Subject: Painting robot for hanging in spray booths

Hello,

We supply arms and controllers to companies that build spray booths. Their customers paint small parts on racks, and floor space is short. We need a six-axis painting robot that hangs from the booth's ceiling steel, about 300 a year. Without our cabinet it should cost us no more than 16,000 euros.

It bolts to the upright side of a bracket. That face is 400 mm wide and runs 260 mm above and 220 mm below the centre of the bolt pattern: four M16 threads on a 290 mm square, 30 mm deep, and two 12 mm dowels, 316 mm apart on a line 100 mm above the centre. The bracket takes 125 kg, spray gear included.

The wrist's centre must reach 1,100 mm from the first axis, with a swing of 300 degrees about it. Payload is 5 kg, centred up to 50 mm ahead of the tool face and 50 mm off its axis. The tool face is ISO 9409-1-31.5-4-M5. We need 150 degrees a second from the three arm axes and 300 from the wrist, and the gun must return within 0.5 mm.

The booth holds solvent vapour and paint mist, so the arm is to be pressurised to IEC 60079-2. Our cabinet stands outside. It has 200 V servo drives, 24 V for brakes, and monitored purge air at up to 0.2 bar, out and back in 8 mm tubes. Its two cables, 20 and 12 mm thick, end in MIL-DTL-5015 plugs 28-21 and 20-29.

Paint, solvent and atomising air must be switched close to the gun, since every colour change wastes what is left in the hose. The arm is wiped down with solvent.

The lines run two shifts. Greasing must not break the purge, and a failed motor must be changed with the arm hanging in the booth. If the controls fail, something mechanical has to stop the three arm axes.

Please send us a proposal.

Regards

**Design reasoning**

**What an upright bracket does to the loads**

The first axis (S) stands square to the bracket, so it is horizontal and lifts the whole arm. The payload alone asks for 5 kg × 9.81 × 1.40 m = 69 N·m there. With the links' own weight, I estimate 362 N·m on axis S, 265 on the shoulder (L) and 113 on the elbow (U), all at full stretch. These figures are to be confirmed on the first arm.

**Design decisions**

1. **Arm lengths.** The shoulder lies 200 mm from axis S, the lower arm is 430 mm, and the forearm is 595 mm long with a 175 mm offset. Stretched, that gives 200 + 430 + 620 = 1,250 mm. The 150 mm over the demand leave the gun free to tilt at the edge of the work.

2. **Drives for the three arm axes.** Rated torque is motor × ratio × efficiency, or the reducer's limit if that is lower.
   - S: 3.18 N·m × 190 × 0.8 = 483 N·m, from a 1 kW motor.
   - L: 2.387 × 164 × 0.8 = 313 N·m, from 750 W.
   - U: 153 N·m, the reducer's limit, from 400 W.

   A 750 W motor on S would give 363 N·m against 362 needed, which is no margin. At 185 degrees a second motor S turns at 5,860 rpm, below its 6,000.

3. **Cables through the joints.** Cables outside would each need their own protection against vapour, so the harness runs inside the purged castings. S has a hollow reducer with its motor beside the axis, and the 29 mm bundle passes bushes of 35 mm bore. At the shoulder the motor sits on the axis, which saves a gear stage but blocks the middle. The left ear therefore carries the reducer and the arm, and the flat right ear leads the cables into the arm through a sealed sleeve. The elbow has a hollow reducer again.

4. **Paint hoses outside.** The 20 mm hose bundle would not fit beside the 29 mm harness in a 35 mm bore, and a leak would put solvent into the purged room. A tie on the turret's eye bolt and three cushioned clips hold it up to the valves, so that each free span crosses one joint. From the valves to the gun, one loop of hose spans all three wrist joints. The valve block sits on the forearm's back, about 235 mm behind the wrist's centre.

5. **Wrist motors behind the elbow.** Three 0.7 kg motors at the wrist would load the elbow with 2.1 kg × 9.81 × 0.6 m = 12 N·m more, and thicken the part that goes near the work. They stand side by side behind the box instead, and 8 mm shafts run along the forearm. With pinned ends, a shaft's 420 mm free span whirls at about 5,500 rpm. The fastest runs at 5,030. Its ends are partly clamped, which helps, but this needs a run-up test. The 300 degrees a second asked for take only 4,200, so roll must be held to that if the shaft whirls.

6. **Play ahead of the last reduction.** Mitre gears turn the drive round the wrist's corners, and a 50:1 strain wave unit follows them. Two small meshes with 0.1 mm play at 10 mm radius give 20 mrad. Divided by 50, at the nozzle's 220 mm, that is 0.09 mm. Mitre gears after the reducer would show all 4.4 mm.

7. **Tool axis set aside.** It runs 135 mm beside the forearm's axis. Its 78 mm barrel stays 96 mm from that axis and the nose's radius is 75, so the barrel folds back past the forearm. An in-line wrist would meet it.

8. **Wrist torque.** At the worst angle the payload acts 232 mm from the roll axis: 11.4 N·m, plus about 4 for the wrist itself, against 18 rated. Bend needs about 8 of 13 N·m, and twist 2.5 of 5.4.

9. **Sand-cast links.** The lower arm cut from solid would start as a 232 × 137 × 614 mm block of 53 kg, for a link under 15 kg. Metal moulds for deep cored hollows are hard to pay back at 300 a year. A356 sand castings give the hollow rooms directly, and the price aim settles it.

10. **Stops.** On S, a dog meets a 20 mm steel pin at 171.7 degrees. There the arm lies within 8.3 degrees of the vertical, so its weight adds at most 362 × sin 8.3° = 52 N·m to the peak drive torque. Together they put (1,225 + 52) / 0.132 = 9.7 kN on the pin. At 185 HV it would bend from about 16 kN, and at the 230 HV it must have at least, from 16 × 230 / 185 = 19.9 kN. So only a run-away should bend it, and it is renewed. L and U land on polyurethane half a degree past their limits, before castings touch.

11. **Service from outside.** Twelve grease plugs, an inlet and an outlet for each axis, open only into gear rooms. Motor S drives through a floating spline, and its pinion stays in its own bearings. Each wrist motor carries a coupling with a funnel and a square socket, so it goes in and out alone. Reamed holes across each joint take a pin gauge for resetting zero.

**Making it**

- *A356, sand-cast, T6, milled and painted:* base, turret, both arms, wrist body, bend housing and five covers. They have 1.5 degrees of draft on most faces. Cover walls are mostly 5.5 mm, those of the turret's drum 11 to 16.
- *6061:* nose cone, seal cap and motor adapter turned; gun holder milled; motor plate, hatch and wrist lid laser-cut.
- *S235, laser-cut:* floor, entry and connector plates, bearing retainer.
- *16MnCr5, hobbed and case-hardened:* eight spur gears.
- *C45, turned:* shafts, couplings, guard tubes and sleeve.
- *Fluoroelastomer sheet, cut:* eight gaskets, 1 mm squeezed to 0.85, which stand hydrocarbon solvents but swell in ketones and esters.
- *Others:* polyurethane stop pads, milled; acetal elbow bush, turned; stainless tool flange (turned), gun rod (bent), valve plate (laser-cut) and purge pipe (sawn); encoder board in FR4.
- *Bought:* servos with brake and absolute encoder, reducers, mitre gears, bearings, seals, connectors, valves, regulator and gun.

**Cables and purge**

- The cabinet's cables enter by glands and plug in on a plate 80 mm inside, so every contact lies in purge air.
- The harness is tied once in each large link and twists between the ties.
- Two distributors let air out at the far rooms. It flows back through the joints to the outlet in the base.

**Order of assembly**

1. Reducer S into the turret, both on to the base; harness up through axis S.
2. Lower arm between the ears, then the sleeve; harness through the shoulder and up the arm; motor S, reducer L, motor L.
3. Reducer U and upper arm; harness through the elbow; motor U.
4. Shaft bearings, retainer and the two outer shafts; then the wrist, built on the bench, with the middle shaft.
5. Grease and its plugs, then motor plate, wrist motors, covers, hatch and floor plate.
6. Bolt to the bracket; fit gun, valves and hoses.

**Check against the brief**

| Target | Verdict |
|---|---|
| Reach 1,100 mm | met, 1,250 |
| Swing 300° | met, 340 |
| Payload 5 kg at the given centre | held at rest by the wrist, by the sums above; arm axes by estimate; in motion to be tested |
| 150 and 300°/s | met, 185 and at least 360 |
| 125 kg | met, 112 with spray gear |
| Bracket face and pattern | met; foot 344 wide, 228 above and 176 below centre |
| Tool face, cabinet cables, air tubes | tool face and tubes met; cables open, as their plugs are wider than the glands and must be fitted after the cables have gone through. Can you send the cables with their plugs loose? If not, the entry plate must change |
| Return within 0.5 mm | to be tested |
| Purge at 0.2 bar, IEC 60079-2 | to be tested and certified; the encoders' battery stays live without purge air, so its circuit must be made intrinsically safe |
| Switching close to the gun | missed: the valves sit on the forearm, and over 1 m of hose lies between them and the gun. The valves must move to the gun holder; their load on the wrist and the thicker hose loop have to be worked out |
| Solvent wiping | missed with ketones and esters, which attack the outer seals and stop pads, so they must be kept off these; to be tested on the polyurethane paint. The outer seals and the stop pads must change to materials picked by soaking tests, with the seals' squeeze and the pads' energy worked out anew |
| Greasing without breaking the purge | met |
| Two shifts | life not shown; that of reducers, bearings, harness and hoses has to be worked out |
| Motor change in the booth | missed: each brake leaves with its motor, and nothing on the arm then holds the joint, so the arm must be propped first. The three arm motors also open their gear rooms, which may then need grease. Each arm joint needs a bolt-on lock, sized from the 362, 265 and 113 N·m, and seats for it in the castings |
| Mechanical stops | fitted on all three, but S's pin is too weak for an uncapped drive and must become thicker; energy to be tested |
| 300 a year, 16,000 euros | not costed, which needs quotes for drives and castings; sand castings, catalogue drives and flat laser-cut plates serve it |

Weak spots that stay open:

- The shoulder drive works at 85% of its rated torque at full stretch.
- The stop pin may make its dog's boss yield a little as it bends. The softest standard pin, 125 HV against 185, would bend at about 11 kN, which leaves only 1 kN over drive and weight to stop a run-away. Pins must therefore be ordered tempered to 230 to 245 HV, and tested for hardness. These bend from 19.9 kN, which leaves 10.2 kN. The dog pushes 39 mm above the pin's foot, so 30 degrees of bend take 10.2 kN × 0.039 m × 0.52 = 207 J, against a run-away's 200. That margin is thin, and is to be tested on the first arm. It also needs an amplifier that caps the drive at 1,225 N·m. Uncapped, motor S gives 9.55 × 190 × 0.8 = 1,452 N·m, which leaves 8.5 kN and 172 J: too little, so a thicker pin has to be worked out.
- The elbow cap is screwed at its tail only, so a soft cord must follow its head as it lifts. The lift at 0.2 bar has yet to be set against the cord's 0.75 mm squeeze.
- The elbow's hose loop bends to an estimated 76 mm, where it needs 70. That is too close for an estimate: the bend has to be worked out over the elbow's whole travel, and the loop lengthened if it falls short.
- The gun can reach the forearm and the base, so tool zones in your controller must keep it off them. Does it have these?
- The gun's hose loop winds up as the wrist turns, so paint programs can't use the wrist's full ranges together. Limits in the controller must block such positions before a hose tears; their values are to be found on the first arm.

The model doesn't have the changes called for above yet: its valves still sit on the forearm, its outer seals and stop pads are still of the old materials, its stop pin is the plain standard one, its encoders' battery is guarded by a fuse alone, and it lacks the joint locks and their seats.

design.py (build123d, millimetres) builds the pieces and their assembly, and ends with product, the parts list, where each made piece names the folder of its shop programs. Its other words: bodies: what moves as one, the first standing still; joins: how the copies of a body hold; joints: a tree, each at 0 in the pose drawn; couples: gears, screws, belts and cables; cables: drawn only; order: each copy with the way it comes from, and how far; show: about six seconds of the product at work; stands: false if it is held, hung or bolted down; mounted: what a wall, door or bench holds; yearly: how many are made in a year; spec: the ratings, loads, sizes and flows of such a product; drives: what moves each axis; tools: tool points with their payload. Part 1 of 5:

FILE: design.py
"""Six-axis pressurised painting robot with an offset wrist, bolted to the side of a ceiling bracket."""
from dataclasses import dataclass, replace
from functools import cache
from itertools import accumulate
from math import acos, atan2, ceil, cos, degrees, pi, radians, sin, sqrt, tan

from build123d import *


# ---------------------------------------------------------------- axes
# Each link is drawn as the robot stands on a floor: x forward, y to its left, z up.
MOUNT_HEIGHT = 1220  # axis S above the gun's lowest point; the bracket belongs to the booth
SHOULDER_X, SHOULDER_Z = 200, 450
ARM_LENGTH = 430
FOREARM_Z, FOREARM_LENGTH = 175, 595
WRIST_OFFSET, FLANGE_X = 135, 90
POSE = {"S": -23, "L": 58, "U": -9, "R": -9, "B": 28, "T": -19}
# The elbow's 192 degrees are all that these links allow: the rear cover meets the lower arm one way, the nose meets its hub the other.
# The gun on its rod can reach the forearm and the base within these ranges; the controller's tool zones keep it off them.
LIMITS = {"S": (-170, 170), "L": (-65, 120), "U": (-106, 86), "R": (-190, 190), "B": (-145, 145), "T": (-360, 360)}

# ---------------------------------------------------------------- castings
DRAFT, WALL, COVER_WALL, BLEND, LEAD_IN = 1.5, 7, 5.5, 3, 0.5
GASKET, GASKET_GAP = 1, 0.85  # free and squeezed
FLUTE_R, LUG_R, LUG_H, COVER_FLANGE, SPOT_FACE = 7, 12, 18, 8, 2
CLIP_BOSS_D, CLIP_BOSS_H, DOG_BOSS_D = 12, 13, 26

FOOT, FOOT_T, FOOT_HOLES, FOOT_HOLE_D, FOOT_SPOT_D, FOOT_SPOT_Z = 344, 22, 290, 18, 31, 20
FOOT_DOWELS, FOOT_DOWEL_D = ((-100, 158), (-100, -158)), 12
BASE_R, BASE_H, BASE_WALL = 168, 240, 8
BOX_X, BOX_H, BOX_ANGLE = -228, 218, 25
WELL_R, DECK_Z, DECK_T, DECK_PAD_R, PILOT_H = 146, 165, 15, 98, 6
HATCH_X, HATCH_Z, HATCH_SIZE, HATCH_HOLE, HATCH_DROP, HATCH_T = 176, 120, (190, 170), (130, 90), 20, 8
ENTRY_ALONG, ENTRY_Z, ENTRY_SIZE, ENTRY_HOLE, ENTRY_T = 78, 100, (128, 120), (110, 80), 6
ENTRY_EDGE, PAD_STOCK, PAD_DRAFT = ENTRY_SIZE[1] / 2 + 3, 5.8, 1.1
FLOOR_D, FLOOR_HOLE_D, FLOOR_DEPTH, PLATE_T = 230, 190, 12, 4
S_STOP_R, STOP_PIN, STOP_BOSS, STOP_BOSS_Z, STOP_PIN_DEPTH = 132, (20, 80), (40, 80, 8), 197, 36

TURRET_Z, TURRET_TOP, TURRET_R, TURRET_TOP_R, TURRET_PAD_Z, TURRET_BOSS_R, SKIRT_R = 243, 437, 157, 142, 440, 113, 115
EAR_Y, CABLE_EAR_Y, MOTOR_EAR_Y, SHOULDER_R = 65, -122, 151, 104
EYE_BOLTS, EYE_SPOT_D = ((48, 108), (48, -108)), 28
TURRET_COVER_R, TURRET_COVER_HALF, TURRET_COVER_X, TURRET_COVER_H = 134, 86, 50, 30
L_COVER_H, L_LOBE_H, L_LOBE = 128, 104, (160, 198, 252)  # a lobe: radius, from and to angle
TURRET_WALL, TURRET_ROOF, EAR_ROOM_R, EAR_WEB_X, EAR_HOLE, EAR_HOLE_D = 11, 16, 90, 22, (84, 378), 34

ARM_HALF, ARM_Y, HUB_R, ELBOW_R, ELBOW_EAR_Y = 57, 61, 103, 80, 76
HUB_BOSS, HUB_BOSS_R, HUB_BOSS_ANGLE = (38, 66), 116, 148
NOTCH, NOTCH_X, NOTCH_Y, NOTCH_Z = (80, 8), -52, 54, 364  # the slot across the back, under the elbow
CAP_TAIL, CAP_TAIL_HALF, CAP_H, CAP_DRAFT = 165, 47, 36, 22
CAP_CORD, CAP_GROOVE, CAP_RIM, CORD_HALF, WINDOW_Y = 3, (4, 2.25), 9, 33, 122
WEB_Y, LOBE_Y, BOSS_Y = -2, -45, -68
WEB_BLEND, BELLY_WALL, HEEL_TOP, REAR_EDGE, HEEL_STOCK = 8, 11, 101.5, 103, 5.5
WEB_FLARES = ((BOSS_Y + 2, -13, -7, 45), (WEB_Y, 26, -7, 20))  # each side of the web: its y, and its flare's width, foot under the belly and slope
BOX_RIB, FOREARM_RIB = (54, 66, 124), (26, 136)  # the cross rib over the web's front: from, to, top; that over the buffer: width, top
U_COVER_H, U_LOBE_H, U_LOBE, U_SWELL = 78, 52, (104, 224, 316), (86, 228, 312)

SEAM_X, NOSE_X, NOSE_R, CONE_X, CONE_R = -22, 495, 75, 535, 58
BOX_HALF, BOX_LOW, BOX_TOP, BOX_BEVEL, REAR_LENGTH = 83, 104, 243, 26, 134
# x, right and left side, belly, back, chamfer, and the foot and shoulder of the step along the right side
ARM_ROWS = ((SEAM_X, -BOX_HALF, BOX_HALF, BOX_LOW, BOX_TOP, BOX_BEVEL, -77, 116),
            (60, -BOX_HALF, BOX_HALF, 86, BOX_TOP, BOX_BEVEL, -77, 98),
            (104, -BOX_HALF, BOX_HALF, 106, BOX_TOP, BOX_BEVEL, -70, 122),
            (146, -BOX_HALF, BOX_HALF, 108, BOX_TOP, BOX_BEVEL, -44, 150),
            (184, -60, 72, 109, 206, 12, -32, 160),
            (410, -60, 64, 120, 206, 12, -32, 160))
VALVE_X, VALVE_Z, VALVE_PLATE_T, PLUG_LAND = 350, 209, 6, 6
WRIST_R, BEND_SEAM, WRIST_ROOM_R = 51, 41, 26
BARREL_R, BARREL_X, BARREL_BORE, LID_X, LID_SIZE, LID_T = 39, 66, 46, -37, 66, 5
ZERO_HOLE = (4, 3.5)  # diameter and depth

# ---------------------------------------------------------------- overrun stops
# Polyurethane is met half a degree beyond each limit of axes L and U. It takes the arm at full speed and the drive's peak torque before any castings meet:
#   L, both ways   123 J and 930 N m   in 3.2 degrees   the arm's back and the dog on its hub, on the turret's two pads
#   U, backward     38 J and 395 N m   in 2.9 degrees   the upper arm's heel, on the lower arm's pad
#   U, forward      38 J and 395 N m   in 1.7 degrees   the forearm's buffer, on the anvil over the dog
OVERRUN, PAD_BULGE = 0.5, 2
STOP_ANGLES = {axis: (LIMITS[axis][0] - OVERRUN, LIMITS[axis][1] + OVERRUN) for axis in "LU"}
SHOULDER_PAD, SHOULDER_PAD_H, SHOULDER_PAD_R = (24, 80, 4), 18, 117  # outline, height, lever
STOP_PAD, STOP_PAD_H, STOP_PAD_R, STOP_PAD_Y = (25, 38, 4), 12, 87, -22
BUFFER_D, BUFFER_H, BUFFER_X, BUFFER_Y, BUFFER_Z = 25, 30, 365, -17, 120
DOG_OFFSET, DOG_WIDTH, DOG_TIP, ANVIL = 26, 84, 10, 34

# ---------------------------------------------------------------- drives, all
S_RATIO, L_RATIO, U_RATIO, WAVE_RATIO = 32.54, 164.07, 80, 50
# module, teeth of pinion and wheel, width of the wheel
GEARS = {"S": (1, 19, 111, 12), "U": (1, 28, 62, 8), "R": (1, 31, 51, 8), "B": (1, 37, 45, 8)}
CENTRES = {axis: m * (a + b) / 2 for axis, (m, a, b, _) in GEARS.items()}
BACKLASH, GEAR_HUB, HUB_FILLET = 0.05, 9, 0.8
S_FLOOR_Z, S_MOTOR_Z, S_ROOM_R, S_PILOT_DEPTH = 293, 305, 88, 17
S_NECK, S_CUP, S_COLLAR = (16, 14, 25), (30, 25, 63.5), (33, 39, 54.5)  # pinion S: diameter, from, to
S_CUP_DEPTH, S_BOSS_R, S_BOSS_Z, MOTOR_PILOT_DEPTH = 25, 31, 261, 4
SPLINE, SPLINE_L, SPLINE_PLAY = (6, 13, 16, 3.5), 21, 0.09  # ISO 14 6x13x16: splines, diameters, width; the socket's play on every face
S_RELIEF, S_RING = (17.5, 7), (37, 47, 2.5)  # the chips' room under the socket: diameter, length; the ring over the bearings, DIN 988
L_OUTPUT_Y, L_MOTOR_Y, HUB_WALL_Y, HUB_HOLE_D, SLEEVE_Y = 44, 122, 24, 56, -52
U_OUTPUT_Y, U_WALL_Y, U_MOTOR_Y, U_WALL_D, U_CUP_D, U_CUP_Y, U_MOTOR_POCKET = 60, -3, -15, 116, 149, 45, (62, 62, 7)
GUARD_D, GUARD_BORE, GUARD_SEAL_D, BUSH_BORE, BUSH_L, BUSH_LIP = 40, 37, 50, 35, 6, 2.5
ELBOW_GUARD_D, ELBOW_GUARD_BORE, ELBOW_GUARD_FLANGE, ELBOW_SEAL_D, SEAL_W = 32, 29, 44, 42, 4
ELBOW_BUSH_BORE, ELBOW_BUSH_FLANGE, ELBOW_BUSH_Y, ELBOW_BUSH_L = 25, (32.6, 1.5), -9, 7
BULKHEAD_X, BULKHEAD_T, NOSE_BORE, NOSE_SPIGOT = 447, 18, 122, 5
SHAFT_SEAL, RETAINER, RETAINER_T, RETAINER_HOLE_D = (8, 18, 5), (116, 34), 2, 18.5
PIPE_D, PIPE_WALL, PIPE_L, PIPE_SPOT, UNION_L, UNION_SOCKET = 8, 1, 420, (-49, -32), 22, 14
SHAFT_D, SHAFT_START, PIN_D = 8, -3, 3
SQUARE, SQUARE_R, SQUARE_D, SQUARE_L = 6, 0.8, 6.9, 11  # the drive shafts' rear ends: across flats, the socket's corners, over corners, length
R_GEAR_X, B_GEAR_X = 489, 469  # the wheels' front faces
WAVE_SHAFT_D, WAVE_SHOULDER_D, TUBE_D, TUBE_BORE = 25, 28, 15, 9
R_OUTPUT_X, B_OUTPUT_Y, T_OUTPUT_X, CAP_TOP = 509, 38, 57, 71
MITRE_BACK = 17.5  # from the wrist's centre to the ends of the hollow shafts
MOTOR_PLATE_T, GUARD_FLANGE_T, END_PLAY = 8, 3, 0.3
SHIM_T = 0.5  # one behind each mitre gear, picked from 0.1 to 0.9 to the measured mounting distance
# bearings: bore, outside, width, and the inner ring's outside
SHAFT_BEARING, SMALL_BEARING, THIN_BEARING = (8, 22, 7, 12.5), (8, 16, 5, 10.6), (12, 18, 4, 14.8)
TUBE_BEARING, PINION_BEARING = (TUBE_D, 21, 4, 17.8), (S_CUP[0], 47, 9, 36.5)
PLAY, WIDE_PLAY, PUSH_FIT, PRESS, BEARING_FIT = 0.03, 0.08, 0.02, 0.06, 0.01  # off or on the shaft; the wide play is for pilots over 100


# ---------------------------------------------------------------- frames and sketches
def polar(r, angle):
    return r * cos(radians(angle)), r * sin(radians(angle))


def ring(d, count, start=0.0):
    """Places on a bolt circle."""
    return tuple(polar(d / 2, start + 360 * k / count) for k in range(count))


def grid(width, height):
    """The four corners of a rectangle."""
    return tuple((a * width / 2, b * height / 2) for a, b in ((1, 1), (-1, 1), (-1, -1), (1, -1)))


def both_sides(*spots):
    """Places with their mirror images across x."""
    return (*spots, *((x, -y) for x, y in spots[::-1] if y))


def seat(origin, out, x=(1, 0, 0)):
    """A face that something is fitted to; its z points out of the metal."""
    return Location(Plane(origin, x_dir=x, z_dir=out))


def radial(axis, r, angle, z):
    """A seat on a round wall about an axis."""
    return axis * Rot(Z=angle) * seat((r, 0, z), (1, 0, 0), (0, 1, 0))


def side(y):
    """The plane for a side outline (x, z) at y."""
    return Plane.XZ.offset(-y)


X, Y, Z = Vector(1, 0, 0), Vector(0, 1, 0), Vector(0, 0, 1)
BASE = seat((0, 0, MOUNT_HEIGHT), -Y, -Z)
TURRET = BASE * Rot(Z=POSE["S"])
LOWER = TURRET * Pos(SHOULDER_X, 0, SHOULDER_Z) * Rot(Y=POSE["L"])
UPPER = LOWER * Pos(Z=ARM_LENGTH) * Rot(Y=POSE["U"])
WRIST = UPPER * Pos(FOREARM_LENGTH, 0, FOREARM_Z) * Rot(X=POSE["R"])
BEND = WRIST * Rot(Y=POSE["B"])
FLANGE = BEND * Pos(FLANGE_X, -WRIST_OFFSET, 0) * Rot(X=POSE["T"]) * seat((0, 0, 0), X, Z)


def outline(*corners):
    """A polygon through (x, y) or, with a round corner, (x, y, radius)."""
    if sum(a[0] * b[1] - a[1] * b[0] for a, b in zip(corners, corners[1:] + corners[:1])) < 0:
        corners = corners[::-1]
    with BuildSketch() as sketch:
        Polygon(*(c[:2] for c in corners), align=None)
        for x, y, r in (c for c in corners if len(c) == 3):
            fillet(sketch.vertices().sort_by_distance((x, y, 0))[0], r)
    return sketch.sketch


def corners_of(sketch):
    """The vertices at which an outline has a kink."""
    ends = [(e @ t, e % t) for e in sketch.edges() for t in (0, 1)]
    ways = lambda v: [way for at, way in ends if (at - Vector(v)).length < 1e-4]
    return [v for v in sketch.vertices() if abs(ways(v)[0].dot(ways(v)[1])) < 0.999]


def blended(radius, circle_r, *corners):
    """A circle about the origin and a polygon, joined, with all corners rounded."""
    with BuildSketch() as sketch:
        add(Rot(Z=degrees(atan2(sum(c[1] for c in corners), sum(c[0] for c in corners)))) * disc(circle_r))
        add(outline(*corners))
        fillet(corners_of(sketch), radius)
    return sketch.sketch


def disc(r):
    return Face(Wire.make_circle(r))


def pad(width, height, r):
    return outline(*((x, y, r) for x, y in grid(width, height)))


def lobe(shape, inset=0):
    """The sector beside a motor's barrel in which its leads lie."""
    reach, start, end = shape
    half = radians(end - start) / 2
    tip = inset / sin(half)
    with BuildSketch() as sketch:
        Circle(reach - inset)
        add(outline(*((-x, s * (x - tip) * tan(half)) for x, s in ((35, 1), (2 * reach, 1), (2 * reach, -1), (35, -1)))), mode=Mode.INTERSECT)
        fillet(corners_of(sketch), 12 - inset / 2)
    return Rot(Z=(start + end) / 2 - 180) * sketch.sketch


def slot(spot, r):
    """A round-ended slot that runs outward from a screw at (x, y, direction)."""
    x, y, way = spot
    with BuildSketch() as sketch:
        SlotCenterPoint((12, 0), (0, 0), 2 * r)
    return Pos(x, y) * Rot(Z=way) * sketch.sketch


def around(r, *angles):
    """Screws near the rim of a round cover, as (x, y, direction)."""
    return tuple((*polar(r, a), a) for a in angles)


def window(shapes, spots):
    """The opening under a cover: its inner outlines less a lug at each screw."""
    with BuildSketch() as sketch:
        for shape in shapes:
            add(shape)
        add([slot(spot, LUG_R) for spot in spots], mode=Mode.SUBTRACT)
    return sketch.sketch


def drawn(sketch, height, draft=DRAFT, edge=0, plane=Plane.XY):
    """A drafted extrusion from a plane, with its far edge rounded."""
    with BuildPart() as part:
        with BuildSketch():
            add(sketch)
        extrude(amount=abs(height), taper=draft)
        if edge:
            fillet(part.faces().sort_by(Axis.Z)[-1].edges(), edge)
        if height < 0:
            mirror(about=Plane.XY, mode=Mode.REPLACE)
    return plane * part.part.solid()


def turned(*corners, at=Location()):
    """A solid of revolution about z from corners (r, z)."""
    with BuildPart() as part:
        with BuildSketch(Plane.XZ):
            add(outline(*corners))
        revolve(axis=Axis.Z)
    return at * part.part.solid()


def rod(d, z0, z1, at=Location()):
    return at * Solid.make_cylinder(d / 2, abs(z1 - z0), Plane.XY.offset(min(z0, z1)))


def block(x0, x1, y0, y1, z0, z1):
    return Solid.make_box(x1 - x0, y1 - y0, z1 - z0, Plane((x0, y0, z0)))


def lofted(*sections, ruled=True):
    return Solid.make_loft([s.faces()[0].outer_wire() for s in sections], ruled)


def cut(*solids):
    add(list(solids), mode=Mode.SUBTRACT)


def bore(*steps, at=Location(), lead=LEAD_IN):
    """A stepped bore down from a face, as (diameter, depth), with a lead-in."""
    r = steps[0][0] / 2
    corners, z = [(0, 0.01), (r + lead, 0.01), (r + lead, 0)], -lead
    for d, depth in steps:
        corners += [(d / 2, z), (d / 2, -depth)]
        z = -depth
    return turned(*corners, (0, z), at=at)


def sleeve(bore_d, *steps, edge=LEAD_IN):
    """The half section of a turned piece from (diameter, from, to), both ends chamfered outside."""
    corners = [(d / 2, z) for d, z0, z1 in steps for z in (z0, z1)]
    (r0, z0), (r1, z1) = corners[0], corners[-1]
    return ((bore_d / 2, z0), (r0 - edge, z0), (r0, z0 + edge), *corners[1:-1], (r1, z1 - edge), (r1 - edge, z1), (bore_d / 2, z1))


def sliding(d):
    """The diameter of a spigot that slides into a bore of d."""
    return d - (WIDE_PLAY if d > 100 else PLAY)


def revolved(*corners):
    """Revolves a half section (r, z) about z in the piece being built."""
    add(turned(*corners))


def holes(d, z0, z1, spots, at=Location()):
    return [rod(d, z0, z1, at * Pos(*spot[:2])) for spot in spots]


def reamed(d, depth, at, point=140):
    """A blind reamed hole, drilled a little deeper."""
    r, drilled = d / 2, depth + 0.6
    return turned((0, 0.01), (r, 0.01), (r, -drilled), (0, -drilled - r / tan(radians(point / 2))), at=at)


def dowel_holes(spots, at):
    return [reamed(DOWEL_D, DOWEL_DEPTH, at * Pos(*spot)) for spot in spots]


def dowel_slot(spot, depth):
    """It runs along x, in a piece's underside."""
    with BuildSketch() as sketch:
        with Locations(spot):
            SlotOverall(DOWEL_SLOT, DOWEL_D)
    return drawn(sketch.sketch, depth, 0)


def zero_holes(piece):
    return [reamed(*ZERO_HOLE, at, 118) for at in ZERO_HOLES[piece]]


# ---------------------------------------------------------------- screws
# All screws go in with threadlocker, which also seals those whose holes are open to a gear room.
# size: pitch, clearance hole, head, key (ISO 4762)
METRIC = {3: (0.5, 3.4, 5.5, 2.5), 4: (0.7, 4.5, 7, 3), 5: (0.8, 5.5, 8.5, 4), 6: (1, 6.6, 10, 5), 8: (1.25, 9, 13, 6), 10: (1.5, 11, 16, 8),
          12: (1.75, 13.5, 18, 10), 16: (2, 18, 24, 14)}
COUNTERSINK = 2.25  # times the screw's size


@dataclass(frozen=True)
class Screws:
    """A pattern of screws or studs. `at` is the tapped face, grip the way from there to the heads, through the wall if the holes are open."""
    size: int
    length: float
    grip: float
    spots: tuple
    at: Location
    through: float = 0
    fine: float = 0

    @property
    def pitch(self):
        return self.fine or METRIC[self.size][0]

    @property
    def clearance(self):
        return METRIC[self.size][1]

    @property
    def depth(self):
        return self.through or ceil(self.length - self.grip + 1.5 * self.pitch)

    @property
    def drill_depth(self):
        return self.depth + 2 * self.pitch

    def places(self, at=None):
        return [(self.at if at is None else at) * Pos(*spot[:2]) for spot in self.spots]

    def heads(self):
        return [place * Pos(Z=self.grip) for place in self.places()]

    def tapped(self, at=None):
        r, core = self.size / 2, (self.size - self.pitch) / 2
        end = ((0, -self.depth),) if self.through else ((core, -self.depth), (core, -self.drill_depth), (0, -self.drill_depth - core * tan(radians(20))))
        hole = turned((0, 0.01), (r, 0.01), (r, -self.depth), *end)
        return [place * hole for place in self.places(at)]

    def passages(self, at=None, counterbore=0):
        """Clearance holes, with a counterbore of that height for the heads."""
        head = (METRIC[self.size][2] + 1) / 2
        top = ((head, self.grip), (head, self.grip + counterbore)) if counterbore else ()
        hole = turned((0, -1), (self.clearance / 2, -1), (self.clearance / 2, self.grip), *top, (0, self.grip + counterbore))
        return [place * hole for place in self.places(at)]

    def countersunk(self, at=None):
        """Clearance holes for ISO 10642 heads."""
        r, head = self.clearance / 2, COUNTERSINK * self.size / 2
        hole = turned((0, -1), (r, -1), (r, self.grip - head + r), (head, self.grip), (0, self.grip))
        return [place * hole for place in self.places(at)]

    def threads(self, at=None):
        return [{"male": False, "d": self.size, "pitch": self.pitch, "from": list(p.position), "to": list((p * Pos(Z=-self.depth)).position)} for p in self.places(at)]

    def half_blind(self):
        """Two patterns, for where the first two holes end in a wall."""
        return replace(self, spots=self.spots[:2], through=0), replace(self, spots=self.spots[2:])

    def stud(self):
        return [{"male": True, "d": self.size, "pitch": self.pitch, "from": [0, 0, 0], "to": [0, 0, -self.length]}]


HERE, CENTRE, OVER = Location(), ((0, 0),), Rot(X=180)


# ---------------------------------------------------------------- bought drives, all
@dataclass(frozen=True)
class Key:
    """A parallel key (DIN 6885 A) along z, on the +x side of its shaft; depth is that of its seat."""
    width: float
    length: float
    depth: float

    def at(self, shaft, z):
        """The middle of its seat's floor."""
        return seat((shaft / 2 - self.depth, 0, z), X, Z)

    def reach(self, shaft):
        """How far the keyway in a hub reaches from the axis."""
        return shaft / 2 - self.depth + self.width + 0.3

    def way(self, shaft, z0, z1):
        return block(0, self.reach(shaft), -self.width / 2, self.width / 2, z0, z1)

    @property
    def run_out(self):
        """The cross hole in which a blind keyway ends."""
        return self.width + 1


LARGE_KEY, SMALL_KEY, WRIST_KEY, MITRE_KEY = Key(6, 22, 3.5), Key(5, 16, 3), Key(3, 12, 1.8), Key(2, 8, 1.2)


@dataclass(frozen=True)
class Servo:
    """An AC servo motor; z = 0 is its flange, the shaft points down. A shaft without a key is splined."""
    square: float
    pilot: float
    circle: float
    flange: float
    body: float
    length: float
    encoder: float
    shaft: float
    reach: float
    key: Key | None

    def key_seat(self):
        return self.key.at(self.shaft, 2.5 + self.key.length / 2 - self.reach)

    def sockets(self):
        """Where the plugs for power and brake, and for the encoder, sit."""
        return [Pos(self.square / 2, y, z) for y, z in ((-7, self.body - 32), (7, self.body - 10))]


LARGE_SERVO = Servo(80, 70, 90, 10, 118, 148, 64, 19, 35, LARGE_KEY)
LONG_SERVO = replace(LARGE_SERVO, body=128, length=158, reach=25, key=None)
MIDDLE_SERVO = Servo(60, 50, 70, 7, 94, 119, 44, 14, 30, SMALL_KEY)
SMALL_SERVO = Servo(40, 30, 46, 5, 86, 105, 36, 8, 25, WRIST_KEY)


@dataclass(frozen=True)
class Reducer:
    """A reducer unit; z = 0 is its output face, the case's flange lies from flange_z to flange_top."""
    output: float
    case: float
    flange: float
    case_z: float
    flange_z: float
    flange_top: float
    length: float


S_UNIT = Reducer(176, 184, 222, 23, 31, 53, 68)
L_UNIT = Reducer(118, 134, 159, 22, 37, 53, 65)
U_UNIT = Reducer(115, 122, 142, 16, 22, 32, 39)
WAVE_UNIT = Reducer(75, 70, 90, 19, 22, 30, 40)
T_UNIT, T_SPIGOT = Reducer(53, 44, 70, 0.5, 0.5, 18.5, 38), (20, 2.5)
# the hollow reducers' inputs: bore, flange, spigot, and the face that takes the wheel
S_CENTRE_GEAR, U_CENTRE_GEAR, CENTRE_GEAR_T = (44, 72, 50, 72), (36, 57, 42, 47), 10

# ---------------------------------------------------------------- seats, each in its link's frame
ENTRY_SEAT = Rot(Z=-BOX_ANGLE) * seat((-ENTRY_ALONG, -BASE_R - 3, ENTRY_Z), -Y)
HATCH_SEAT = seat((HATCH_X, 0, HATCH_Z), X, Y)
FLOOR_SEAT = seat((0, 0, FLOOR_DEPTH), -Z)
S_SEAT = Pos(Z=DECK_Z)
S_MOTOR_SEAT, STOP_PIN_SEAT = Pos(-CENTRES["S"], 0, S_MOTOR_Z), Pos(-S_STOP_R, 0, STOP_BOSS_Z)
TURRET_COVER_SEAT = Pos(Z=TURRET_PAD_Z)
L_AXIS = seat((SHOULDER_X, 0, SHOULDER_Z), Y)  # its y runs toward the base
L_SEAT, L_MOTOR_SEAT = L_AXIS * Pos(Z=L_OUTPUT_Y), L_AXIS * Pos(Z=L_MOTOR_Y) * Rot(Z=135)
L_COVER_SEAT = L_AXIS * Pos(Z=MOTOR_EAR_Y)
HUB_AXIS = seat((0, 0, 0), Y)
U_AXIS = HUB_AXIS * Pos(Y=-ARM_LENGTH)
CAP_SEAT = U_AXIS * Pos(Z=ELBOW_EAR_Y)
U_SEAT = seat((0, U_OUTPUT_Y, 0), -Y)
U_OUTPUT_SEAT = Pos(Z=ARM_LENGTH) * U_SEAT
U_MOTOR_SEAT = seat((0, U_MOTOR_Y, -CENTRES["U"]), -Y, Z)
U_COVER_SEAT, U_SEAL_SEAT = seat((0, BOSS_Y, 0), -Y), HUB_AXIS * Pos(Z=U_WALL_Y)
S_WALL, U_WALL = Pos(Z=S_MOTOR_Z), seat((0, U_MOTOR_Y, 0), -Y)  # the motors' side of the walls that close the gear rooms
S_WALL_T, U_WALL_T = S_MOTOR_Z - S_FLOOR_Z, U_WALL_Y - U_MOTOR_Y
STOP_SEAT = seat((STOP_PAD_H / 2 - ARM_HALF, STOP_PAD_Y, ARM_LENGTH - STOP_PAD_R), -X, Z)
NOTCH_SEAT = seat((NOTCH_X, NOTCH_Y, NOTCH_Z), -X, Y)
BUFFER_SEAT = seat((BUFFER_X, BUFFER_Y, BUFFER_Z), -Z)
BACK_STOP_SEAT = Pos(SHOULDER_X, 0, SHOULDER_Z) * Rot(Y=STOP_ANGLES["L"][0]) * seat((-ARM_HALF - SHOULDER_PAD_H, 0, SHOULDER_PAD_R), X, Z)
FRONT_STOP_SEAT = seat((SHOULDER_X - DOG_OFFSET - SHOULDER_PAD_H, 0, SHOULDER_Z - SHOULDER_PAD_R), X, Z)
FOREARM_AXIS = seat((0, 0, FOREARM_Z), X, Y)
REAR_SEAT = seat((SEAM_X, 0, FOREARM_Z), -X, -Y)
NOSE_SEAT, R_SEAT = FOREARM_AXIS * Pos(Z=NOSE_X), FOREARM_AXIS * Pos(Z=R_OUTPUT_X)
BULKHEAD_SEAT = FOREARM_AXIS * Pos(Z=BULKHEAD_X)
VALVE_SEAT = Pos(VALVE_X, 0, VALVE_Z)
SHAFT_Y = {"R": -CENTRES["R"], "T": 0, "B": CENTRES["B"]}
WRIST_MOTOR_SEATS = {axis: REAR_SEAT * Pos(-y, 0, MOTOR_PLATE_T) * Rot(Z=-90) for axis, y in SHAFT_Y.items()}
R_CASE_SEAT = seat((R_OUTPUT_X - FOREARM_LENGTH, 0, 0), X, Y)
B_SEAT = seat((0, -B_OUTPUT_Y, 0), -Y)
T_AXIS = seat((0, -WRIST_OFFSET, 0), X, Y)
LID_SEAT, T_SEAT = (T_AXIS * Pos(Z=x) * OVER for x in (LID_X, T_OUTPUT_X))
ON_GASKET, COVER_GRIP = Pos(Z=GASKET_GAP), COVER_FLANGE + GASKET_GAP
HATCH_INSIDE = HATCH_SEAT * ON_GASKET * OVER
BOARD_SIZE, BOARD_T, BOARD_HOLE_D, BOARD_POST = (112, 50), 1.6, 3.2, 8
BOARD_SEAT, BATTERY_SEAT = HATCH_INSIDE * Pos(0, 3, BOARD_POST), HATCH_INSIDE * Pos(0, 47)
HOLDER_T, HOLDER_SPIGOT, DOWEL_D, DOWEL_L, DOWEL_DEPTH = 18, 3, 5, 12, 6.2
ROD_D, ROD_Y, ROD_START, ROD_DROP, ROD_ARM, ROD_BEND = 12, 8, 24, 195, 45, 18
GUN_AXIS, GUN_TOP, GUN_PORTS = 24, 26, ((5, -6), (-5, 6), (5, 18))
CONNECTOR_L, AIR_FITTING_L, NIPPLE_L = 52, 20, 16
PLUG_H, PLUG_HALF, SOCKET_SIZES = 11, 8, {"Power": (8, 10), "Encoder": (5, 13)}  # neither plug goes on the other's socket
NOSE_DOWELS, PLATE_DOWELS = ring(138, 2), ((68, -5.5), (-68, -5.5))
DOWEL_SLOT = 6  # the dowel that only clocks a piece stands in a slot, which points at the other dowel or the pilot
# Reamed holes on both sides of each joint's seam. A pin gauge enters them only with the axis at zero, where its encoder is set;
ZERO_ANGLES = {"S": (134,), "L": (196, 202), "U": (185,), "R": (0,), "B": (0,), "T": (120,)}
ZERO_HOLES = {piece: [radial(at, r, angle, z) for axis, at, r, z in places for angle in ZERO_ANGLES[axis]] for piece, places in {
    "base": [("S", HERE, TURRET_R, BASE_H - 8)],
    "turret": [("S", HERE, TURRET_R, TURRET_Z + 6), ("L", L_AXIS, SHOULDER_R + 2.5, EAR_Y + 8)],
    "lower arm": [("L", HUB_AXIS, HUB_R - 1, ARM_Y - 15), ("U", U_AXIS, ELBOW_R + 1, 8)],
    "upper arm": [("U", HUB_AXIS, ELBOW_R + 0.5, WEB_Y - 6)],
    "nose cone": [("R", HERE, CONE_R + 3.5, CONE_X - NOSE_X - 5.5)],
    "wrist body": [("R", R_CASE_SEAT, WRIST_R + 1.7, WAVE_UNIT.flange_top + 4), ("B", B_SEAT, WRIST_R - 0.8, -4)],
    "bend housing": [("B", B_SEAT, WRIST_R - 0.7, WAVE_UNIT.flange_top + 4), ("T", T_AXIS, BARREL_R, 28)],
    "tool flange": [("T", Rot(Z=-90), GUARD_D / 2, CAP_TOP + 6)]}.items()}


@dataclass(frozen=True)
class Receptacle:
    """A square-flanged receptacle to MIL-DTL-5015, the coupling nut of its plug, and the gland by which the plug's cable comes in."""
    flange: float
    holes: float
    barrel: float
    shell: float
    nut: float
    spot: tuple
    gland: int
    flats: tuple
    cable: float

    def screws(self):
        return Screws(3, 8, 4, grid(self.holes, self.holes), CONNECTOR_FACE * Pos(*self.spot), CONNECTOR_T)

    def thread(self):
        return Screws(self.barrel, 12, 0, CENTRE, Pos(Z=22), 12, 1.41)

    def gland_thread(self):
        return Screws(self.gland, 12, 0, (self.spot,), ENTRY_FACE, ENTRY_T, 1.5)


# The cabinet's cables come in unbroken, by Ex glands in the entry plate; these stand apart, so that a straight driver passes between them to the foot bolt below.
# Plugs and receptacles mate behind them on the connector plate, so every contact lies in purge air, and opening the entry trips the pressure switch
CONNECTOR_SIZE, CONNECTOR_T, CONNECTOR_POST, GLAND_L = (104, 70, 8), 3, 80, 48
ENTRY_INSIDE, ENTRY_FACE = ENTRY_SEAT * ON_GASKET * OVER, ENTRY_SEAT * ON_GASKET * Pos(Z=ENTRY_T)
CONNECTOR_FACE = ENTRY_SEAT * ON_GASKET * Pos(Z=-CONNECTOR_POST)
CONNECTOR_SEAT = CONNECTOR_FACE * Pos(Z=-CONNECTOR_T)
RECEPTACLES = {"Power": Receptacle(51, 39.7, 44.5, 42, 50, (-25, 8), 32, (36, 36), 20), "Signal": Receptacle(38, 29.4, 31.8, 29, 37, (32, 8), 20, (24, 30), 12)}

# ---------------------------------------------------------------- screw patterns
FOOT_BOLTS = Screws(16, 50, FOOT_SPOT_Z + 3, grid(FOOT_HOLES, FOOT_HOLES), HERE)
FLOOR_SCREWS = Screws(6, 12, PLATE_T + GASKET_GAP, ring(210, 8, 22.5), FLOOR_SEAT)
HATCH_SCREWS = Screws(6, 20, HATCH_T + GASKET_GAP, grid(170, 150) + ((85, 0), (-85, 0)), HATCH_SEAT)
ENTRY_SCREWS = Screws(6, 16, ENTRY_T + GASKET_GAP, grid(110, 102), ENTRY_SEAT)
AIR_PORTS = Screws(12, 12, 0, tuple((r.spot[0], -27) for r in RECEPTACLES.values()), ENTRY_FACE, ENTRY_T, 1.5)
CONNECTOR_POSTS = Screws(5, 6, 0, ((7, -28), (-46, 25), (46, 25)), ENTRY_INSIDE, ENTRY_T)
CONNECTOR_SCREWS = Screws(5, 10, CONNECTOR_T, CONNECTOR_POSTS.spots, CONNECTOR_FACE * OVER)
BOARD_POSTS = Screws(3, 4, 0, grid(102, 40), BOARD_SEAT * Pos(Z=-BOARD_POST))
BOARD_SCREWS = Screws(3, 6, BOARD_T, BOARD_POSTS.spots, BOARD_SEAT)
BATTERY_SCREWS = Screws(3, 6, 2, ((-34, 0), (34, 0)), BATTERY_SEAT)
S_OUTPUT_SCREWS = Screws(10, 30, DECK_T - SPOT_FACE, ring(130, 9), S_SEAT * OVER)
S_CASE_SCREWS = Screws(8, 35, S_UNIT.flange_top - S_UNIT.flange_z, ring(204, 8, 22.5), S_SEAT * Pos(Z=S_UNIT.flange_top) * OVER)
S_WHEEL_SCREWS = Screws(4, 20, GEARS["S"][3], ring(62, 6), S_SEAT * Pos(Z=S_CENTRE_GEAR[3]), CENTRE_GEAR_T)
S_MOTOR_SCREWS = Screws(6, 20, LARGE_SERVO.flange, ring(LARGE_SERVO.circle, 4, 135), S_MOTOR_SEAT, S_WALL_T)
# The dog's head meets the soft stop pin at 171.7 degrees. In a run-away the pin bends, takes 200 J within 30 degrees, and is renewed
S_DOG = Screws(12, 25, 0, ((S_STOP_R, 0),), seat((0, 0, TURRET_Z), -Z))
EYES = Screws(10, 17, 0, EYE_BOLTS, Pos(Z=TURRET_TOP - 1.5))
DRUM_CLIP_HOLE = Screws(5, 6, 0, CENTRE, seat((0, 152.3, 307), Y))
TURRET_COVER_SCREWS = Screws(6, 20, COVER_GRIP, (*((x, s * (TURRET_COVER_HALF - 7), s * 90) for x in (-66, -18, 26) for s in (1, -1)),
                                                 *around(TURRET_COVER_R - 7, 156, 204)), TURRET_COVER_SEAT)
L_OUTPUT_SCREWS = Screws(10, 70, 50, ring(86, 9), HUB_AXIS * Pos(Z=L_OUTPUT_Y), L_OUTPUT_Y - HUB_WALL_Y)
L_CASE_SCREWS = Screws(6, 50, L_MOTOR_Y - L_OUTPUT_Y - L_UNIT.flange_z, ring(147, 16, 11.25), L_SEAT * Pos(Z=L_UNIT.flange_z))
L_MOTOR_SCREWS = Screws(6, 20, LARGE_SERVO.flange, ring(LARGE_SERVO.circle, 4, 45), L_MOTOR_SEAT, 12)
L_COVER_SCREWS = Screws(6, 20, COVER_GRIP, around(SHOULDER_R - 7, 0, 45, 88, 182, 225, 270, 315) + ((*polar(130, 159), 250), (*polar(130, 111), 20)), L_COVER_SEAT)
SHOULDER_STOP_SCREWS = [Screws(5, 12, 4, both_sides((0, 26)), at) for at in (BACK_STOP_SEAT, FRONT_STOP_SEAT)]
STOP_SCREWS = Screws(4, 10, 3, both_sides((-5, 10)), STOP_SEAT)
BUFFER_STUD = Screws(6, 8, 0, CENTRE, BUFFER_SEAT)
ARM_CLIP_HOLES = [Screws(5, 6, 0, ((213, 26), (213, -26)), seat((0, s * ARM_Y, 0), Y * s, Z)) for s in (1, -1)]
U_OUTPUT_SCREWS = Screws(5, 25, ELBOW_EAR_Y - U_OUTPUT_Y, ring(100, 16, 11.25), U_OUTPUT_SEAT * OVER)
U_CASE_SCREWS = Screws(5, 20, U_UNIT.flange_top - U_UNIT.flange_z, ring(132, 12, 15), U_SEAT * Pos(Z=U_UNIT.flange_top) * OVER)
U_WHEEL_SCREWS = Screws(3, 16, GEARS["U"][3], ring(50, 6), U_SEAT * Pos(Z=U_CENTRE_GEAR[3]) * Rot(Z=-90), CENTRE_GEAR_T)
U_MOTOR_SCREWS = Screws(5, 14, MIDDLE_SERVO.flange, ring(MIDDLE_SERVO.circle, 4, 135), U_MOTOR_SEAT, U_WALL_T)
U_COVER_SCREWS = Screws(6, 20, COVER_GRIP, around(ELBOW_R - 8, 0, 90, 180) + around(U_LOBE[0] - 7, 238, 302), U_COVER_SEAT)
CAP_SCREWS = Screws(5, 16, 6, ((40, 84, 0), (-40, 84, 180), (30, 150, 40), (-30, 150, 140)), CAP_SEAT)
REAR_SCREWS = Screws(6, 20, COVER_GRIP, (*((s * 76, y, 90 - 90 * s) for s in (1, -1) for y in (26, -37)), *((x, 59, 90) for x in (43, -43)),
                                         *((x, -63, -90) for x in (50, -50))), REAR_SEAT)
BOX_CLIP_HOLES = [Screws(5, 6, 0, spots, seat((0, s * BOX_HALF, 0), Y * s)) for s, spots in
                  ((1, ((62, -200), (62, -122), (139, -154))), (-1, ((62, 200), (62, 122), (139, 200))))]
BACK_CLIP_HOLES = Screws(5, 6, 0, both_sides((208, 40)), Pos(Z=204))
ACCESS_PLUG = Screws(20, 8, 0, ((61, 0),), Pos(Z=BOX_TOP - 4), 10, 1.5)
# each gear room of the wrist has a grease inlet and an outlet
NOSE_GREASE = [Screws(8, 8, 0, CENTRE, radial(FOREARM_AXIS, NOSE_R - SPOT_FACE, angle, 472), 13, 1) for angle in (90, 180)]
WRIST_GREASE = [Screws(8, 8, -3, CENTRE, seat((-12, -12, s * 49), Z * s), fine=1) for s in (1, -1)]
BEND_GREASE = Screws(8, 8, -2, CENTRE, radial(B_SEAT, WRIST_R - 1, 110, 45), 16, 1)
GREASE_WAY = (5, 32)  # diameter and depth


@dataclass(frozen=True)
class GreasePort:
    """A way drilled toward an axis at the height z, from its plug at the radius `outer` to `inner`; there a riser joins it to a face, if it has one."""
    axis: Location
    angle: float
    z: float
    outer: float
    inner: float
    face: float | None = None
    sunk: float = 1

    @property
    def plug(self):
        return Screws(8, 8, -self.sunk, CENTRE, radial(self.axis, self.outer, self.angle, self.z), fine=1)

    def way(self):
        """Its diameter and depth."""
        return self.plug.size - self.plug.pitch, self.outer - self.inner

    def mouth(self):
        return self.axis * Pos(*polar(self.inner, self.angle), self.face) * (HERE if self.face > self.z else OVER)

    def riser(self):
        return RISER_D, abs(self.face - self.z) + 1

    def holes(self):
        risers = [] if self.face is None else [rod(RISER_D, -self.riser()[1], 0, self.mouth())]
        return [*self.plug.tapped(), reamed(*self.way(), self.plug.at, 118), *risers]

    def passage(self, output_seat, unit):
        return rod(RISER_D, 0, unit.length, output_seat.inverse() * self.mouth())


# Each main reducer has an inlet on its motor's side and an outlet under its output, so new grease drives the old through gearing and bearings.
# All six plugs are outside, and no way opens into a purged room
RISER_D, EXTENSION_D, EXTENSION_L, GROMMET_D, GROMMET_L = 8, 12, 34, 16, 10
S_GREASE = (GreasePort(HERE, 20, TURRET_Z + 10, TURRET_R, S_ROOM_R - 1, sunk=1.5), GreasePort(HERE, 60, DECK_Z - 7, BASE_R - 4, 68, DECK_Z))
L_GREASE = (GreasePort(L_AXIS, 67.5, L_MOTOR_Y - 7, L_UNIT.flange / 2, LARGE_SERVO.pilot / 2 - 1, sunk=0), GreasePort(HUB_AXIS, 20, L_OUTPUT_Y - 8, HUB_R - 0.5, 50, L_OUTPUT_Y))
U_GREASE = (GreasePort(HUB_AXIS, 20, U_WALL_Y - 6, ELBOW_R + 0.5, 54, U_WALL_Y), GreasePort(U_AXIS, 22.5, U_OUTPUT_Y + 8, ELBOW_R - 2, 35, U_OUTPUT_Y))
# Inlet L is in the motor adapter; an extension leads it out through a grommet in the shoulder's barrel.
EXTENSION_PLUG = replace(L_GREASE[0].plug, at=L_GREASE[0].plug.at * Pos(Z=EXTENSION_L))
GROMMET_SEAT = radial(L_AXIS, SHOULDER_R + 1.5, L_GREASE[0].angle, L_GREASE[0].z)
GROMMET_HOLE = (GROMMET_D, SHOULDER_R - EAR_ROOM_R + 5)

RETAINER_SCREWS = Screws(4, 10, RETAINER_T, grid(CENTRES["R"], 22), BULKHEAD_SEAT)
PIPE_UNION = Screws(12, MOTOR_PLATE_T, 0, CENTRE, REAR_SEAT * Pos(*PIPE_SPOT) * OVER, MOTOR_PLATE_T, 1.5)
PLATE_SCREWS = Screws(4, 16, MOTOR_PLATE_T, ((68, 2), (-68, 2), (-68, -13), (68, -13)), REAR_SEAT)
WRIST_MOTOR_SCREWS = [Screws(4, 12, SMALL_SERVO.flange, ring(SMALL_SERVO.circle, 2, 45), at, MOTOR_PLATE_T) for at in WRIST_MOTOR_SEATS.values()]
NOSE_SCREWS = Screws(5, 16, 6, ring(135, 6, 30), NOSE_SEAT)
R_OUTPUT_SCREWS = Screws(4, 16, 9, ring(66, 8), R_SEAT * Rot(Z=22.5) * OVER)
WAVE_GRIP = WAVE_UNIT.flange_top - WAVE_UNIT.flange_z
R_CASE_SCREWS = Screws(3, 14, WAVE_GRIP, ring(83, 6, 30) + ring(83, 6)[:3] + ring(83, 6)[4:], R_CASE_SEAT * Pos(Z=WAVE_UNIT.flange_top) * OVER)
B_OUTPUT_SCREWS = Screws(4, 25, 18, tuple(polar(33, a) for a in (-90, -45, 0, 45, 90)), B_SEAT * OVER)
B_CASE_SCREWS = Screws(3, 14, WAVE_GRIP, ring(83, 6, 30), B_SEAT * Pos(Z=WAVE_UNIT.flange_top) * OVER)
T_OUTPUT_SCREWS = Screws(3, 10, 4, ring(47, 6), Pos(Z=T_OUTPUT_X))
SEAL_CAP_SCREWS = Screws(4, 40, CAP_TOP - T_OUTPUT_X + T_UNIT.flange_top, ring(62, 6, 30), T_AXIS * Pos(Z=T_OUTPUT_X - T_UNIT.flange_top))
LID_SCREWS = Screws(4, 12, LID_T + GASKET_GAP, grid(54, 54), LID_SEAT)
LID_PLUG = Screws(8, 8, 0, CENTRE, LID_SEAT * ON_GASKET * Pos(Z=LID_T), LID_T, 1)
TOOL_SCREWS = Screws(5, 20, 12, ring(31.5, 4, 45), HERE)  # ISO 9409-1-31.5-4-M5
TOOL_PILOT, TOOL_DOWEL = (20, 5), (15.75, 0)
VALVE_BLOCK, VALVE_H, VALVE_YS = (36, 116, 24.5), 44, (-30, 0, 30)
VALVE_PLATE_SCREWS = Screws(6, 16, VALVE_PLATE_T, ((-16, 22), (-16, -22)), VALVE_SEAT)
VALVE_SCREWS = Screws(5, 30, VALVE_BLOCK[2], ((12, 52), (12, -52)), VALVE_SEAT * Pos(Z=VALVE_PLATE_T), VALVE_PLATE_T)
ROD_SCREW = Screws(6, 8, 0, CENTRE, seat((38, ROD_Y + ROD_D / 2 + 8, HOLDER_T / 2), Y), 9)
REGULATOR_STUD = Screws(8, 10, 0, CENTRE, seat((52, -28, HOLDER_T / 2), X, Y))
REGULATOR_PORTS = [seat((0, 22 * s, 49), Y * s) for s in (-1, 1)]
ROD_SEAT, GUN_SEAT = Pos(0, ROD_Y, HOLDER_T / 2), Pos(ROD_DROP, -22, HOLDER_T / 2)
GUN_SCREW = Screws(6, 8, 0, CENTRE, seat((0, 0, -ROD_D / 2 - 8), -Z), 10)
BLOCK_SEAT = VALVE_SEAT * Pos(12, 0, VALVE_PLATE_T)
VALVE_PILOTS = Screws(5, 4, 0, tuple((0, y) for y in VALVE_YS), Pos(Z=VALVE_H))
VALVE_PORTS = (Screws(8, 6, 0, tuple((y, 0) for y in VALVE_YS), seat((-VALVE_BLOCK[0] / 2, 0, 16), -X, Y), fine=1),
               Screws(8, 6, 0, ((-44, 0), (-15, 0)), seat((VALVE_BLOCK[0] / 2 + 2, 0, VALVE_BLOCK[2] + 2), X + Z, Y), fine=1))
# earth screws, harness posts and purge distributors inside base, turret, lower arm and upper arm
LUG_T, LUG_L, EARTH_SPOT_D, POST_SPOT_D, POST_HS = 0.8, 14, 12, 14, {"Long": 60, "Short": 40}
DECK_UNDERSIDE = S_SEAT * Pos(Z=SPOT_FACE - DECK_T) * OVER
EARTHS = [Screws(4, 6, LUG_T, (spot,), at) for spot, at in (((-25, 30, 150), DECK_UNDERSIDE), ((-12, 35, 90), S_WALL), ((20, 68, 90), CAP_SEAT), ((-8, 42, 90), U_WALL))]
POSTS = [Screws(6, 10, 0, (spot,), at, wall) for spot, at, wall in ((polar(77, 260), DECK_UNDERSIDE, DECK_T - SPOT_FACE), ((-6, -32), S_WALL, S_WALL_T),
                                                                   ((9, WINDOW_Y + 6), CAP_SEAT * Pos(Z=-108), 0), ((38, 33), U_WALL, U_WALL_T))]

DISTRIBUTORS = [Screws(6, 10, 0, (spot,), at, wall) for spot, at, wall in (((28, 29), S_WALL, S_WALL_T), ((-33, 27), U_WALL, U_WALL_T))]
DISTRIBUTOR_H, DISTRIBUTOR_PORTS, TURRET_TUBES, ARM_TUBES = 20, ring(14, 4), (6, 8, 4, 4), (4, 4, 6, 4)
# earth screws outside: on the foot, the forearm's back, the gun holder and the gun
FOOT_EARTH, FOREARM_EARTH, HOLDER_EARTH, GUN_EARTH = (Screws(4, 6, LUG_T, (spot,), Pos(Z=z)) for spot, z in (
    ((105, 160, 180), FOOT_SPOT_Z), ((296, 36, 90), 203), ((40, -8, 0), HOLDER_T), ((0, 0, 180), GUN_TOP)))
# The entry plate's earth screw stands on a spot face that is kept free of paint; the connector plate's bonds the receptacles' shells
EARTH_LAND = 0.5
ENTRY_EARTH = Screws(4, 6, LUG_T, ((4, 26, 0),), ENTRY_INSIDE * Pos(Z=-EARTH_LAND), ENTRY_T - EARTH_LAND)
CONNECTOR_EARTH = Screws(4, 6, LUG_T, ((4, 26, 0),), CONNECTOR_SEAT * OVER, CONNECTOR_T)
# Three cushioned clips on posts hold the feed bundle, so that each free span crosses one joint and no pull reaches the valves' fittings.
# One is on the forearm's back
FEED_D, CLIP_D, CLIP_WIDTH, CLIP_REACH, CLIP_T, CLIP_POST = 20, 25, 15, 19, 2, 20
CLIP_SCREW, CLIP_RING = Screws(5, 10, CLIP_T, CENTRE, HERE), seat((CLIP_REACH, 0, (CLIP_D + 0.5) / 2), Y)
CLIP_FEET = [(link, screws.places()[n] * Rot(Z=turn)) for link, screws, n, turn in (
    ("lower arm", ARM_CLIP_HOLES[0], 1, -25), ("upper arm", BOX_CLIP_HOLES[0], 1, -155), ("upper arm", BACK_CLIP_HOLES, 0, -172))]
# the harness: its diameter up to the turret's tie and beyond, and the radius of its bends at shoulder and elbow
TRUNK_D, ARM_TRUNK_D, TRUNK_BEND, TIE_BAND, TIE_NECK, BRAID_T, BRAID_L = 29, 20, 41, (4.8, 1.2), 13, 0.6, 25
# each link's tie: the harness's diameter, the height on the post, the way from there to the harness, and the harness's angle to the post
HARNESS_TIES = {"Base": (TRUNK_D, 52, 260, -84), "Turret": (TRUNK_D, 33, 76, 6), "Lower arm": (ARM_TRUNK_D, 56, 180, -22), "Upper arm": (ARM_TRUNK_D, 34, 150, 90)}


def set_screw(size, shaft, hub, z):
    """A set screw that runs in along y through a keyed hub, and keeps it in its place."""
    wall = (hub - shaft) / 2
    length = min(n for n in (4, 5, 6, 8, 10) if n >= wall - 0.5)
    return Screws(size, length, length - wall, CENTRE, radial(HERE, hub / 2, 90, z), wall + 1)


# keyed gears: bore, hub, and the set screw; the teeth lie from z = 0 up, the hub above them
U_PINION = (MIDDLE_SERVO.shaft, 24, set_screw(4, MIDDLE_SERVO.shaft, 24, GEARS["U"][3] + 2 + GEAR_HUB / 2))
R_WHEEL = (WAVE_SHAFT_D, 36, set_screw(4, WAVE_SHAFT_D, 36, GEARS["R"][3] + 3.5))
B_WHEEL = (TUBE_D, 26, set_screw(4, TUBE_D, 26, GEARS["B"][3] + 3.5))
MITRE_SCREW, SMALL_MITRE_SCREW, L_INPUT_SCREW = set_screw(4, WAVE_SHAFT_D, 36, 28), set_screw(3, SHAFT_D, 16, 14), set_screw(5, LARGE_SERVO.shaft, 30, 70)
COUPLING_D, COUPLING_X, COUPLING_L, COUPLING_SOCKET, FUNNEL = 16, -26, 47, (22, 32), 2.5
COUPLING_SCREW, COUPLING_RUN_OUT = set_screw(4, SMALL_SERVO.shaft, COUPLING_D, 11), radial(HERE, COUPLING_D / 2, 0, COUPLING_SOCKET[0] - 2.5)
PINION_PIN_Z, SMALL_MITRE_KEY_Z, SHAFT_TIP, WHEEL_KEY_Z, MITRE_KEY_Z = 14.5, 12.5, 7, 7, 26
S_PINION_Z = DECK_Z + S_CENTRE_GEAR[3] - 1
S_BEARING_ZS = (S_COLLAR[1] - PINION_BEARING[2], S_COLLAR[2])


@dataclass(frozen=True)
class Mitre:
    """A mitre gear; z runs back from the apex of its cone, and `back` is the shoulder behind its shim."""
    module: float
    teeth: int
    bore: float
    toe: float
    hub: float
    back: float


B_MITRE, SMALL_MITRE = Mitre(1.5, 30, WAVE_SHAFT_D, 17, 36, 33), Mitre(1, 20, SHAFT_D, 7, 16, MITRE_BACK)


# ---------------------------------------------------------------- O-rings, all
@dataclass(frozen=True)
class ORing:
    """A ring of bore d, squeezed by a fifth: in the chamfer of a pilot's mouth, in a groove in its wall, or in a groove in a face."""
    d: float
    cord: float
    at: Location
    kind: str = "mouth"

    @property
    def width(self):
        return {1: 1.4, 1.5: 2.1}[self.cord] if self.kind == "mouth" else 2

    @property
    def depth(self):
        return 0.8 * self.cord

    def groove(self):
        r, w, middle = self.d / 2, self.width, (self.d + self.cord) / 2
        return turned(*{"mouth": ((r - 1, 0.01), (r + w, 0.01), (r + w, 0), (r, -w), (r - 1, -w)),
                        "wall": ((r - 1, w / 2), (r + self.depth, w / 2), (r + self.depth, -w / 2), (r - 1, -w / 2)),
                        "face": ((middle - w / 2, 0.01), (middle + w / 2, 0.01), (middle + w / 2, -self.depth), (middle - w / 2, -self.depth))}[self.kind], at=self.at)

    def place(self):
        return self.at * Pos(Z={"mouth": -0.35 * self.cord, "wall": 0, "face": -self.depth / 2}[self.kind])


# The guard tubes' flanges, reducer T's case and the seal cap are set in liquid gasket.
S_OUTPUT_RING, S_CASE_RING = ORing(S_UNIT.output, 1.5, S_SEAT * Pos(Z=3), "wall"), ORing(S_UNIT.case, 1.5, S_CASE_SCREWS.at)
L_OUTPUT_RING, L_CASE_RING = ORing(L_UNIT.output, 1.5, L_OUTPUT_SCREWS.at * Pos(Z=10), "wall"), ORing(L_UNIT.case, 1.5, L_CASE_SCREWS.at)
U_OUTPUT_RING, U_CASE_RING = ORing(U_UNIT.output, 1.5, U_OUTPUT_SEAT * Pos(Z=3), "wall"), ORing(U_UNIT.case, 1, U_CASE_SCREWS.at)
R_OUTPUT_RING, R_CASE_RING = ORing(WAVE_UNIT.output, 1.5, Pos(Z=R_OUTPUT_X - NOSE_X + 2.3), "wall"), ORing(WAVE_UNIT.case, 1.5, R_CASE_SCREWS.at)
B_OUTPUT_RING, B_CASE_RING = ORing(56, 1.5, B_SEAT, "face"), ORing(WAVE_UNIT.case, 1.5, B_CASE_SCREWS.at)
S_MOTOR_RING, L_MOTOR_RING = (ORing(LARGE_SERVO.pilot, 1, at) for at in (S_MOTOR_SEAT, L_MOTOR_SEAT))
U_MOTOR_RING, NOSE_RING = ORing(MIDDLE_SERVO.pilot, 1, U_MOTOR_SEAT), ORing(NOSE_BORE, 1.5, NOSE_SEAT)
ADAPTER_RING = ORing(L_UNIT.case, 1.5, L_SEAT * Pos(Z=L_UNIT.flange_top) * OVER)


# ---------------------------------------------------------------- base
def base_plan(inset=0):
    """The drum with the cable box behind it."""
    r, x = BASE_R - inset, BOX_X + inset
    tx, ty = polar(r, 90 + BOX_ANGLE)
    y = ty + (x - tx) * tan(radians(BOX_ANGLE))
    with BuildSketch() as sketch:
        with BuildLine():
            ThreePointArc((tx, -ty), (r, 0), (tx, ty))
            FilletPolyline((tx, ty), (x, y), (x, -y), (tx, -ty), radius=40 - inset)
        make_face()
    return sketch.sketch


def box_plan(inset, clear_r):
    """The part of the cable box that lies behind the drum."""
    with BuildSketch() as sketch:
        add(base_plan(inset))
        Circle(clear_r, mode=Mode.SUBTRACT)
        fillet(corners_of(sketch), 8)
    return sketch.sketch


def grease_rib(port, start, end):
    """The plan of the rib in which a grease way crosses a hollow"""
    return Rot(Z=port.angle) * Pos((start + end) / 2, 0) * pad(end - start, 20, 5)


@cache
def base_body(stock=0):
    """The outside; stock is what the pattern adds on faces to be machined."""
    hatch_pad = Pos(HATCH_X + PAD_STOCK - 27, 0) * pad(54, HATCH_SIZE[0] + 14, 6)
    entry_pad = Rot(Z=-BOX_ANGLE) * Pos(-ENTRY_ALONG, -BASE_R - 3 - PAD_STOCK + 12) * pad(ENTRY_SIZE[0] + 12, 24, 5)
    with BuildPart() as pads:
        add(drawn(hatch_pad, BOX_H - 8, PAD_DRAFT))
        add(drawn(entry_pad, ENTRY_Z + ENTRY_EDGE, PAD_DRAFT))
        if not stock:
            cut(HATCH_SEAT * block(-120, 120, -130, 130, 0, 20), ENTRY_SEAT * block(-80, 80, -ENTRY_EDGE, 80, 0, 20))
    with BuildPart() as part:
        add(drawn(base_plan(), BOX_H, edge=4))
        add(drawn(pad(FOOT, FOOT, 16), FOOT_T, edge=3))
        fillet(part.edges(Select.NEW).filter_by_position(Axis.Z, 1, FOOT_T + 1), BLEND)
        revolved((0, BOX_H - 10), (TURRET_R + 0.5, BOX_H - 10), (TURRET_R - 0.5, BASE_H + stock), (0, BASE_H + stock))
        add(pads.part)
        cut(drawn(box_plan(22, TURRET_R + 8), -5, 12, plane=Plane.XY.offset(BOX_H)))
        # the well for reducer S, and the boss of the stop pin
        cut(turned((0, DECK_Z + PILOT_H), (DECK_PAD_R, DECK_Z + PILOT_H), (DECK_PAD_R + 0.5, DECK_Z - 4), (WELL_R, DECK_Z - 4, 6), (WELL_R + 3, BASE_H + 5), (0, BASE_H + 5)))
        add(drawn(Pos(-S_STOP_R - 2, 0) * pad(*STOP_BOSS), STOP_BOSS_Z - DECK_Z + 5, plane=Plane.XY.offset(DECK_Z - 5)))
        add(drawn(grease_rib(S_GREASE[1], DECK_PAD_R - 4, WELL_R + 6), 8, 6, 3, Plane.XY.offset(DECK_Z - 5)))
    return part.part
